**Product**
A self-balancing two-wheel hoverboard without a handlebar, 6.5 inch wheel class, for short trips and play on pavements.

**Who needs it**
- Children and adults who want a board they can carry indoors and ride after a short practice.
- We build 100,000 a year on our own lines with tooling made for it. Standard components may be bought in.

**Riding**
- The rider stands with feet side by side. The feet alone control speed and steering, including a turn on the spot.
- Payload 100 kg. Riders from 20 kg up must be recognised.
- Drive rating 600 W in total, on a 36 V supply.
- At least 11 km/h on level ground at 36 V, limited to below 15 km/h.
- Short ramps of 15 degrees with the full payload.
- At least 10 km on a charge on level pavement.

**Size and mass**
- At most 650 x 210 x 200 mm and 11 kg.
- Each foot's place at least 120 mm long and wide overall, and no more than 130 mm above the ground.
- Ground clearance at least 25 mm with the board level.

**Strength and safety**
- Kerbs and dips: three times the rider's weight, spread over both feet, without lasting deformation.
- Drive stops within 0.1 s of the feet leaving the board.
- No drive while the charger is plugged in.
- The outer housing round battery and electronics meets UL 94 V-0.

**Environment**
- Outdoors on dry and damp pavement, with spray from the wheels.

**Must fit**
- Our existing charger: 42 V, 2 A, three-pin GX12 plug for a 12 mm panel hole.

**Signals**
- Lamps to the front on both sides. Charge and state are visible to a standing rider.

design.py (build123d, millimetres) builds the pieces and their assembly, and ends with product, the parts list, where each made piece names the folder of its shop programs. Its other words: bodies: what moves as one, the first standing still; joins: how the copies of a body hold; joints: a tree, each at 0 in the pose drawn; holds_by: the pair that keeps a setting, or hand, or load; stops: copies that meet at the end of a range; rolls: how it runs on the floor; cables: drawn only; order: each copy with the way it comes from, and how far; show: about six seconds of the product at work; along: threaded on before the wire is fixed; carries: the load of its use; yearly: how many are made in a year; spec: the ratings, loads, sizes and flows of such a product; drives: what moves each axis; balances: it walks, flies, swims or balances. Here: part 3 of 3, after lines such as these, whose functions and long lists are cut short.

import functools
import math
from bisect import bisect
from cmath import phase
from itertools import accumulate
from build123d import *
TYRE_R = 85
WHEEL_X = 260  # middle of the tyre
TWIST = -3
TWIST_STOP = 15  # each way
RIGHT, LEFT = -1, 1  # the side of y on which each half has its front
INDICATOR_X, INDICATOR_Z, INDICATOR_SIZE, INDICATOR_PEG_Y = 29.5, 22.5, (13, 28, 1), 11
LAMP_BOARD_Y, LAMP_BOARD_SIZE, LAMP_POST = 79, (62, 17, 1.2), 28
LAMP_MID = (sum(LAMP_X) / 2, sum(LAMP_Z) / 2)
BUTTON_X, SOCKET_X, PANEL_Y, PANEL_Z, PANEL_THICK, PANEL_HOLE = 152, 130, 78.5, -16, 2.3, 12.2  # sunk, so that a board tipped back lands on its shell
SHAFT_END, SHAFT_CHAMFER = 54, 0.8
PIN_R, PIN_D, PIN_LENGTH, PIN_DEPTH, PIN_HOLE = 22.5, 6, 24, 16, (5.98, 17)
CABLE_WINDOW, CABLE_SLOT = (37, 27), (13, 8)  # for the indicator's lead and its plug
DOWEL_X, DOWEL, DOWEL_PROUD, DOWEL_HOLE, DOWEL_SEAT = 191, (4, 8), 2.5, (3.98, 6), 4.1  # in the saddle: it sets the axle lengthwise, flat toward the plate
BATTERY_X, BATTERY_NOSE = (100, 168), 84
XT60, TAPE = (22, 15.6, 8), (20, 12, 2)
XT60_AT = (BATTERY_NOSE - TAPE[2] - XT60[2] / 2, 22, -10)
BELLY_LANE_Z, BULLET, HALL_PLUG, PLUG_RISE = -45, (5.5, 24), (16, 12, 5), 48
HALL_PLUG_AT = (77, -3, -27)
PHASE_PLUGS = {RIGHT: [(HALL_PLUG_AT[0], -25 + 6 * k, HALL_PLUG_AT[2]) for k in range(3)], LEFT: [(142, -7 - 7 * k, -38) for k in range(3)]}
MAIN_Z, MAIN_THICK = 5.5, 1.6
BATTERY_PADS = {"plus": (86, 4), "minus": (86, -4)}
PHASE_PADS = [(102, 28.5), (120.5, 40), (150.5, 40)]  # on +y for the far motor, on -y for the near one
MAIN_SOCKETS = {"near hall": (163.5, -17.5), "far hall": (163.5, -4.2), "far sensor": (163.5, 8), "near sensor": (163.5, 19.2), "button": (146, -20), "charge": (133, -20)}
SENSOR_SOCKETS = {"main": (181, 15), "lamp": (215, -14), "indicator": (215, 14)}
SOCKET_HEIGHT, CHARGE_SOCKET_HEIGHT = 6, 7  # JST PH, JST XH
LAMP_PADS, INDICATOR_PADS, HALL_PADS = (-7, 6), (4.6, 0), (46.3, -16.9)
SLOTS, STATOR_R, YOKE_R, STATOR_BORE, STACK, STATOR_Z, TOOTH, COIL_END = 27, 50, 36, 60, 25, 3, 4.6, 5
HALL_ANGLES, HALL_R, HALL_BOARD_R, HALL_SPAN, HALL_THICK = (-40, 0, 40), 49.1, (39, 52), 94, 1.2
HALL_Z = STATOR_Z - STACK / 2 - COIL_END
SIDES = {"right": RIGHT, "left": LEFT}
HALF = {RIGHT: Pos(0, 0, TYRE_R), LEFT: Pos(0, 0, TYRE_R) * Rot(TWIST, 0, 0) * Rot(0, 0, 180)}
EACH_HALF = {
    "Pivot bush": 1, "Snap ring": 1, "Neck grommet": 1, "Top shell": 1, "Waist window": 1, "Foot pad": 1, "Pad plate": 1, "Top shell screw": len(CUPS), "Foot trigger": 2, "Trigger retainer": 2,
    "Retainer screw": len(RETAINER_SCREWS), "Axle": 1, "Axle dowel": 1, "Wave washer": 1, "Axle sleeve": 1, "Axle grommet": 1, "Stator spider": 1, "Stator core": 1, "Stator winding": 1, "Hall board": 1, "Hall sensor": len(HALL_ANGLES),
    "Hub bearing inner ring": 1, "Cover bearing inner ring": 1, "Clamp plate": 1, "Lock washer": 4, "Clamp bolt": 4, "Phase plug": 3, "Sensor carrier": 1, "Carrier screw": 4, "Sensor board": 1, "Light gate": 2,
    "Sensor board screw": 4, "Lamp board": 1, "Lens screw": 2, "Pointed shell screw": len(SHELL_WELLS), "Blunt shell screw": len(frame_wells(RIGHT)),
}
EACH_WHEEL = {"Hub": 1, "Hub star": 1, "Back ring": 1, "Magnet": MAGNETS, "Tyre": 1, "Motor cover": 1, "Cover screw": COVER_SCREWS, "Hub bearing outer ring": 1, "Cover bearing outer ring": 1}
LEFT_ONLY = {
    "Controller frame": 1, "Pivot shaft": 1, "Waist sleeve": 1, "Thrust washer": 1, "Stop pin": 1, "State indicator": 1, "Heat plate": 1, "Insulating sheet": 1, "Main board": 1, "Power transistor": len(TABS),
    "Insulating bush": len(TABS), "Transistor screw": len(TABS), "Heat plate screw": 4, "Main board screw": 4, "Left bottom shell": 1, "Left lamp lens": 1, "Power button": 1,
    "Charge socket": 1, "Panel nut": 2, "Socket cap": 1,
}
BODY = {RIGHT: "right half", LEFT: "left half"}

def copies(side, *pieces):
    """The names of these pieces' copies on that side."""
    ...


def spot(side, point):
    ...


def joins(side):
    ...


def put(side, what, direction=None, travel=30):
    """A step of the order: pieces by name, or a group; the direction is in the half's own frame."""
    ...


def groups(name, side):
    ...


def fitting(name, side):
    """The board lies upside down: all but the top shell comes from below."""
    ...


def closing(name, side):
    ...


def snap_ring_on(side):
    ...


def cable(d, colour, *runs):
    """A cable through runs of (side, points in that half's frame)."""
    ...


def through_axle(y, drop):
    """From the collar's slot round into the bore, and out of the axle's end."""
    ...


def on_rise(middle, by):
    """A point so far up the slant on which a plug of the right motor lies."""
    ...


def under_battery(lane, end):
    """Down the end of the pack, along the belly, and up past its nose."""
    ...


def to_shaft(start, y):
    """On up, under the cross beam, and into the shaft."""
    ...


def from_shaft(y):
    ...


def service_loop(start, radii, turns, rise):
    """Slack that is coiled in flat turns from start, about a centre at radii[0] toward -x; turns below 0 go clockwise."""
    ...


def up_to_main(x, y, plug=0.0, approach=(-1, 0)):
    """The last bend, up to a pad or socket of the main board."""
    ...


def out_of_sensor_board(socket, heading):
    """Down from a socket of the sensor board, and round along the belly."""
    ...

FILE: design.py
def harness():
    cables = []
    ring_z = WHEEL_X + STATOR_Z - STACK / 2 - 3.5
    for k, (colour, y, drop) in enumerate((("yellow", -1.85, 0.3), ("blue", 0, 2.4), ("green", 1.85, 0.3))):
        motor = [(ring_z - 0.5, 3 * y, -YOKE_R), (ring_z - 1.6, 2.8 * y, -30), (ring_z - 1.2, 2.4 * y, -23), (ring_z + 2.5, 1.4 * y, -15), *through_axle(y, drop), (178, y, -drop - 2.5)]
        (x, pad), plug, bore, half = PHASE_PADS[k], PHASE_PLUGS[RIGHT][k], -7.4 + 2.3 * k, BULLET[1] / 2
        far = [*from_shaft(bore), (78, 16 - 3 * k, -17.5), *[(105, 26 - 3 * k, -20 - k)] * (k == 2), *up_to_main(x, pad, approach=(-0.87, -0.5))]
        cables.append(cable(2, colour, (RIGHT, [*motor, *under_battery(plug[1], on_rise(plug, -half))])))
        cables.append(cable(2, colour, (RIGHT, to_shaft(on_rise(plug, half), bore)), (LEFT, far)))
        middle, lane, z = PHASE_PLUGS[LEFT][k]
        cables.append(cable(2, colour, (LEFT, [*motor, (172, lane * 0.25, -11 - drop), (170, lane * 0.7, -25), (167, lane, z + 3.5), (160, lane, z), (middle + half, lane, z)])))
        bend = [[(118, -12, -33)], [(122, -16, -36), (116, -21, -30)], [(123, -23, -38), (118, -31, -37), (123, -39, -34), (131, -40, -27)]][k]
        near = up_to_main(x, -pad, approach=[(0.7, 0.7), (-0.35, 0.94), (-1, 0)][k])
        cables.append(cable(2, colour, (LEFT, [(middle - half, lane, z), *bend, *near])))
    board_x = WHEEL_X + HALL_Z - HALL_THICK - 1.4
    hall = [(board_x, HALL_PADS[1], -HALL_PADS[0]), (board_x, -13.5, -37), (board_x + 2, -9, -24), (board_x + 8.5, -3, -16), *through_axle(0, -2.2), (177, 0.5, -0.5)]
    cables.append(cable(2.8, "black", (RIGHT, [*hall, *under_battery(HALL_PLUG_AT[1], on_rise(HALL_PLUG_AT, -HALL_PLUG[0] / 2))])))
    cables.append(cable(2.8, "black", (RIGHT, to_shaft(on_rise(HALL_PLUG_AT, HALL_PLUG[0] / 2), 1)), (LEFT, [*from_shaft(1), (80, -7, -18), (115, -6, -22), *up_to_main(*MAIN_SOCKETS["far hall"], SOCKET_HEIGHT)])))
    cables.append(cable(2.8, "black", (LEFT, [*hall, (171, 2, -9), (166, 2, -19), *up_to_main(*MAIN_SOCKETS["near hall"], SOCKET_HEIGHT, (0, 1))])))
    serial = out_of_sensor_board("main", (-1, 0))
    cables.append(cable(2.8, "black", (RIGHT, [*serial[:3], (170, 18.5, BELLY_LANE_Z), (152, 19, BELLY_LANE_Z), (108, 12, BELLY_LANE_Z), (94, 9, -42), (80, 7, -30.5), *to_shaft((70, 6, -19), 4.6)]), (LEFT, [*from_shaft(4.6), (80, -12, -19), (115, 2, -26), *up_to_main(*MAIN_SOCKETS["far sensor"], SOCKET_HEIGHT)])))
    x, y = MAIN_SOCKETS["near sensor"]
    cables.append(cable(2.8, "black", (LEFT, [*serial[:3], (171, 16, -44.5), (164, 17.5, -41), (161.5, y, -32), *up_to_main(x, y, SOCKET_HEIGHT)[2:]])))
    for colour, (x, y) in zip(("red", "black"), BATTERY_PADS.values()):
        (plug_x, plug_y, plug_z), half, lane = XT60_AT, XT60[0] / 2, -y / 2
        z = plug_z - 0.9 * y
        cables.append(cable(3.2, colour, (RIGHT, [(BATTERY_NOSE, plug_y + half + 11, z), (plug_x + 1.5, plug_y + half + 6, z), (plug_x, plug_y + half, z)])))
        rise = [(plug_x, plug_y - half, z), (plug_x - 3.5, 3.5 + lane / 2, z + 1), (66, lane, z / 2 - 0.5), (SHAFT_END, lane, 1), (20, lane, 1)]
        cables.append(cable(3.2, colour, (RIGHT, rise), (LEFT, [(20, -lane, 1), (SHAFT_END, -lane, 1), (63, -lane, -1.5), (72, y, -6), (81.5, y, -4), (x, y, MAIN_Z - MAIN_THICK)])))
    for side in HALF:
        x, y = SENSOR_SOCKETS["lamp"]
        slack = service_loop((x, y + 10 * side, -45.5), (18, 11), 2 * side, 7)
        pads = (LAMP_MID[0] - side * LAMP_PADS[0], side * (LAMP_BOARD_Y - LAMP_BOARD_SIZE[2] - 1), LAMP_MID[1] + LAMP_PADS[1])
        lamp = [(212, side * 45, -36), (204, side * 59, -33), (195, side * 69, -26), (183, side * 74, -16), pads]
        cables.append(cable(2, "red", (side, [*out_of_sensor_board("lamp", (0, side))[:3], *slack, *lamp])))
        neck = [(195, 46, -42), (172, 62, -34), (135, 63, -33.5), (105, 60.5, -32.5), (84, 50, -26), (66, 37, -20), (50, 31.5, -16), (39.5, 27.8, -8), (*CABLE_WINDOW, 1.5), (35.5, 24.5, 11), (34.5, 17, 18.5)]
        cables.append(cable(1.8, "white", (side, [*out_of_sensor_board("indicator", (-0.6, 0.8)), *neck, (INDICATOR_X + INDICATOR_PADS[0], 8, INDICATOR_Z - 1.1), (INDICATOR_X + INDICATOR_PADS[0], 2, INDICATOR_Z - 0.9)])))
    for socket, x, depth, height, radius, turns in (("button", BUTTON_X, 19, SOCKET_HEIGHT, -9, -3), ("charge", SOCKET_X, 13, CHARGE_SOCKET_HEIGHT, 9, 3)):
        slack = service_loop((x, depth - PANEL_Y + 11, PANEL_Z), (radius, radius), turns, -9.5)
        cables.append(cable(2.6, "black", (LEFT, [(x, depth - PANEL_Y, PANEL_Z), *slack, *up_to_main(*MAIN_SOCKETS[socket], height, (0, -1))])))
    return cables


def made(folder, material, finish, **more):
    return {"folder": folder, "material": material, "finish": finish, **more}


def bought(name, material, finish, grams, **more):
    return {"bought": name, "material": material, "finish": finish, "grams": grams, **more}


def thread(male, d, pitch, start, end):
    return {"male": male, "d": d, "pitch": pitch, "from": list(start), "to": list(end)}


PAINT, STATOR_NAME = "#e0123e paint", "frameless outrunner motor stator 100 x 25, 27 slots, wound with 17 turns a tooth, 0.6 N m/A, 0.4 ohm, 36 V 300 W"

product = {
    "name": "Self-balancing scooter, 6.5 inch",
    "yearly": 100000,
    "pieces": {
        "Top shell": made("top_shell", "ABS V0", PAINT),
        "Right bottom shell": made("right_bottom_shell", "ABS V0", PAINT),
        "Left bottom shell": made("left_bottom_shell", "ABS V0", PAINT),
        "Waist window": made("waist_window", "PC", "#1c1a1c plastic"),
        "Right lamp lens": made("right_lamp_lens", "PC", "#3f7fc0 plastic"),
        "Left lamp lens": made("left_lamp_lens", "PC", "#3f7fc0 plastic"),
        "Foot pad": made("foot_pad", "rubber NR", "black rubber"),
        "Pad plate": made("pad_plate", "PA6-GF30", "black plastic"),
        "Foot trigger": made("foot_trigger", "rubber NR", "black rubber"),
        "Trigger retainer": made("trigger_retainer", "ABS", "black plastic"),
        "Sensor carrier": made("sensor_carrier", "ABS", "black plastic"),
        "Battery bracket": made("battery_bracket", "ABS V0", "black plastic"),
        "Socket cap": made("socket_cap", "rubber NR", "black rubber"),
        "Battery frame": made("battery_frame", "aluminium A380", "aluminium"),
        "Controller frame": made("controller_frame", "aluminium A380", "aluminium"),
        "Pivot shaft": made("pivot_shaft", "steel C45", "blackened steel"),
        "Clamp plate": made("clamp_plate", "structural steel S355", "zinc steel"),
        "Heat plate": made("heat_plate", "aluminium 5052-H32", "aluminium"),
        "Insulating sheet": made("insulating_sheet", "silicone", "grey rubber"),
        "Tyre": made("tyre", "rubber NR", "black rubber"),
        "Hub": made("hub", "aluminium A380", "aluminium"),
        "Hub star": made("hub_star", "ABS", "#4a4a4e plastic"),
        "Motor cover": made("motor_cover", "aluminium A380", "aluminium"),
        "Back ring": made("back_ring", "mild steel S235", "zinc steel"),
        "Stator spider": made("stator_spider", "aluminium A380", "aluminium"),
        "Axle": made("axle", "steel C45", "blackened steel"),
        "Main board": made("main_board", "FR4", "green plastic"),
        "Sensor board": made("sensor_board", "FR4", "green plastic"),
        "Lamp board": made("lamp_board", "FR4", "green plastic"),
        "Charge indicator": made("charge_indicator", "FR4", "green plastic"),
        "State indicator": made("state_indicator", "FR4", "green plastic"),
        "Hall board": made("hall_board", "FR4", "green plastic"),
        "Stator core": bought(STATOR_NAME, "steel", "steel", 630),
        "Stator winding": bought(STATOR_NAME, "copper", "copper", 270),
        "Magnet": bought("arc magnet NdFeB N35H, 26 x 11 x 2.9", "steel", "nickel", 6.1),
        "Hall sensor": bought("Hall latch SS41F, 5 V", "plastic", "black plastic", 0.1),
        "Hub bearing inner ring": {"bought": "BEARING 6001"},
        "Hub bearing outer ring": {"bought": "BEARING 6001"},
        "Cover bearing inner ring": {"bought": "BEARING 6003"},
        "Cover bearing outer ring": {"bought": "BEARING 6003"},
        "Pivot bush": bought("wrapped bush ISO 3547 30 x 34 x 40, steel with bronze and PTFE lining", "steel", "bronze", 61),
        "Thrust washer": bought("thrust washer 30 x 38 x 1, PA6", "PA6", "black plastic", 0.5),
        "Snap ring": bought("circlip DIN 471 30 x 1.5", "spring steel", "blackened steel", 3.3, flexible=True),
        "Stop pin": bought(f"hardened dowel pin ISO 8734 {PIN_D} m6 x {PIN_LENGTH}", "bearing steel 100Cr6", "steel", 5.3),
        "Axle dowel": bought(f"hardened dowel pin ISO 8734 {DOWEL[0]} m6 x {DOWEL[1]}", "bearing steel 100Cr6", "steel", 0.8),
        "Wave washer": bought("wave spring washer for a 12 shaft, 12.3 x 16.5 x 0.2, 0.9 high when free", "spring steel", "blackened steel", 0.2, flexible=True),
        "Battery": bought("lithium-ion battery pack 10S2P of 10 C power cells, 36 V 4.4 Ah, 30 A and 50 A for 10 s, with protection board that trips at 60 A, fuse and thermistor", "plastic", "#1565d8 plastic", 1000),
        "Battery plug": bought("XT60 plug and socket, keyed, 30 A, 60 A peak", "PA6", "yellow plastic", 7),
        "Battery foam": bought("self-adhesive foam strip 35 x 10 x 3", "foam", "black rubber", 0.1),
        "Phase plug": bought("bullet connector pair 3.5 mm, 30 A, in sleeves", "brass", "#5fd080 plastic", 1.8),
        "Hall plug": bought("keyed wire-to-wire plug and socket, 5 pins, 2 mm pitch", "PA6", "black plastic", 0.9),
        "Foam tape": bought("double-sided foam tape 20 x 12 x 2", "foam", "black rubber", 0.1),
        "Axle sleeve": bought("silicone sleeving 8 x 0.35", "silicone", "black rubber", 0.6),
        "Waist sleeve": bought("silicone sleeving 22 x 0.6", "silicone", "black rubber", 5),
        "Axle grommet": bought("oval rubber grommet for a 13 x 8 slot", "rubber NR", "black rubber", 0.2),
        "Neck grommet": bought("oval rubber grommet for a 13 x 8 slot, 9 long", "rubber NR", "black rubber", 0.3),
        "Power transistor": bought("MOSFET IPP060N06N, TO-220, 60 V 45 A", "plastic", "black plastic", 2),
        "Insulating bush": bought("insulating bush for TO-220, M3", "PA6", "white plastic", 0.05),
        "Light gate": bought("slotted light gate ITR9608, 5 mm gap", "plastic", "black plastic", 0.7),
        "Power button": bought("push button switch 12 mm, momentary, 36 V 2 A", "stainless steel", "chrome", 9, threads=[thread(True, 12, 0.75, (0, 0, 0), (0, 0, -12))]),
        "Charge socket": bought("GX12 panel socket, 3 pins, 42 V 2 A", "zinc", "chrome", 7, threads=[thread(True, 12, 0.75, (0, 0, 0), (0, 0, -9))]),
        "Panel nut": bought("panel nut M12 x 0.75, 14 across flats", "brass", "nickel", 1, threads=[thread(False, 12, 0.75, (0, 0, 0), (0, 0, 2.2))]),
        "Cover screw": bought("countersunk cross-head screw ISO 7046 M4x12, with locking patch", "steel", "zinc steel", 1.3, threads=[thread(True, 4, 0.7, (0, 0, -2.2), (0, 0, -12))]),
        "Clamp bolt": {"bought": "ISO4762 M8x20"},
        "Lock washer": bought("spring washer DIN 127 B 8", "spring steel", "blackened steel", 1.6),
        # Machine screws have a dry nylon locking patch, never a liquid threadlocker, which cracks ABS; on plastic M4 is driven to 0.4 N m and M3 to 0.15, which is 15 MPa under the head
        **{name: {"bought": "ISO7045 M4x10"} for name in ("Carrier screw", "Bracket screw", "Blunt shell screw")},
        **{name: {"bought": "ISO7045 M3x6"} for name in ("Transistor screw", "Main board screw")},
        **{name: {"bought": "TAPPING 3.5x13"} for name in ("Top shell screw", "Pointed shell screw")},
        **{name: {"bought": "TAPPING 2.9x9.5"} for name in ("Sensor board screw", "Lens screw")},
        "Heat plate screw": {"bought": "ISO7045 M4x8"},
        "Retainer screw": {"bought": "ISO7045 M3x8"},
    },
    "bodies": {
        "right half": ["Battery frame-1"],
        "left half": copies(LEFT, *LEFT_ONLY, *EACH_HALF),
        "right wheel": copies(RIGHT, *EACH_WHEEL),
        "left wheel": copies(LEFT, *EACH_WHEEL),
    },
    "joins": [*joins(RIGHT), *joins(LEFT)],
    "joints": [
        {"name": "waist", "type": "hinge", "on": "right half", "moves": "left half", "at": [0, 0, TYRE_R], "axis": [1, 0, 0], "range": [-TWIST_STOP - TWIST, TWIST_STOP - TWIST], "holds_by": "hand"},
        *[{"name": f"{name} wheel", "type": "hinge", "on": BODY[side], "moves": f"{name} wheel", "at": spot(side, (WHEEL_X, 0, 0)), "axis": [1, 0, 0]} for name, side in SIDES.items()],
    ],
    "stops": [{"joint": "waist", "at": end * TWIST_STOP - TWIST, "between": ["Stop pin-1", "Battery frame-1"]} for end in (-1, 1)],
    # Direct drive, 0.6 N m/A and 0.4 ohm: 7 N m at 12 A, 15 N m at 25 A. It runs free at 570 rpm on 36 V, and the controller holds it to 400 rpm, 12.8 km/h,
    #   where the rated torque (293 W) takes 33 V; on 36 V the peak is there up to 355 rpm, so the controller lowers its limit as the pack runs down. It brakes by motor torque.
    "drives": [{"joint": f"{name} wheel", "by": copies(side, "Stator core", "Back ring"), "rated": 7, "peak": 15, "speed": 2400} for name, side in SIDES.items()],
    "balances": True,
    "rolls": {"along": [0, -1, 0], "wheels": [[f"{name} wheel", *copies(side, "Tyre")] for name, side in SIDES.items()]},
    # Each pad sinks 3 mm at its triggers, on its membrane, before its plate lies on the frame; it is drawn at rest, as part of its half
    "carries": [{"on": ["Foot pad-1", "Foot pad-2"], "newtons": 1000}],
    # Rails: 36 V from the pack through the XT60 and the waist (2.5 mm2, silicone) to the main board: 20 A at both motors' rating, 49 A for seconds at both peaks at top speed, 0.15 mA when off;
    #   42 V, 2 A from the charge socket through the main board to the pack; 12 V, 0.5 A from the main board's step-down converter, latched by the button, for the sensor boards and,
    #   through a switch, the gate drivers; 5 V for the Hall sensors; 3.3 V on each board for its controller.
    # Each motor: three half-bridges of the main board, by yellow, blue and green wires (1.3 mm2, PTFE), each with a bullet plug, through its axle; its three Hall sensors, by a five-core lead beside them.
    #   Its shunt is read in every pulse, driving and braking, and a comparator on its timer's break input opens the bridge at 35 A either way.
    # Each sensor board (six-axis sensor, two light gates): a four-core lead to the main board; it drives its lamp and its indicator by a lead each.
    # The right motor's and sensor board's leads pass through the pivot shaft. Braking charges the pack; over 42 V the controller beeps and tilts the rider back.
    # Stop: the button, or a charger in the socket, cuts the gate drivers' supply by wire; the controller then lets the 12 V latch go, as it does when its watchdog resets it.
    #   It also stops a motor whose light gates are clear.
    # The leads of button, charge socket and lamps have service loops, so that each bottom shell lies beside the frame while they are plugged in.
    # Leads end in JST PH plugs at the boards' sockets (the charge lead in a JST XH, which fits no other), and are pulled in as each unit is fitted; those plugs and steps are not listed
    "cables": harness(),
    "order": [
        *groups("right", RIGHT), *groups("left", LEFT),
        put(LEFT, "@left frame"), put(LEFT, "Pivot shaft", (-1, 0, 0), 70), snap_ring_on(LEFT), put(LEFT, "Waist sleeve", (-1, 0, 0), 115), put(LEFT, "Thrust washer", (-1, 0, 0), 60),
        put(RIGHT, "@right frame", (1, 0, 0), 60), snap_ring_on(RIGHT),
        *fitting("left", LEFT), *fitting("right", RIGHT), *closing("left", LEFT), *closing("right", RIGHT),
    ],
    "show": [
        {"light": True, "seconds": 0.5},
        {"move": {"waist": -TWIST, "roll": 400}, "seconds": 1.5},
        {"move": {"waist": 12 - TWIST, "roll": 600}, "seconds": 1.2},
        {"move": {"waist": -12 - TWIST, "roll": 400}, "seconds": 1.5},
        {"move": {"waist": 0, "roll": 0}, "seconds": 1.5},
    ],
    "spec": {"size": [584, 186, 178], "grams": 10000, "volts": 36, "watts": 600},
}
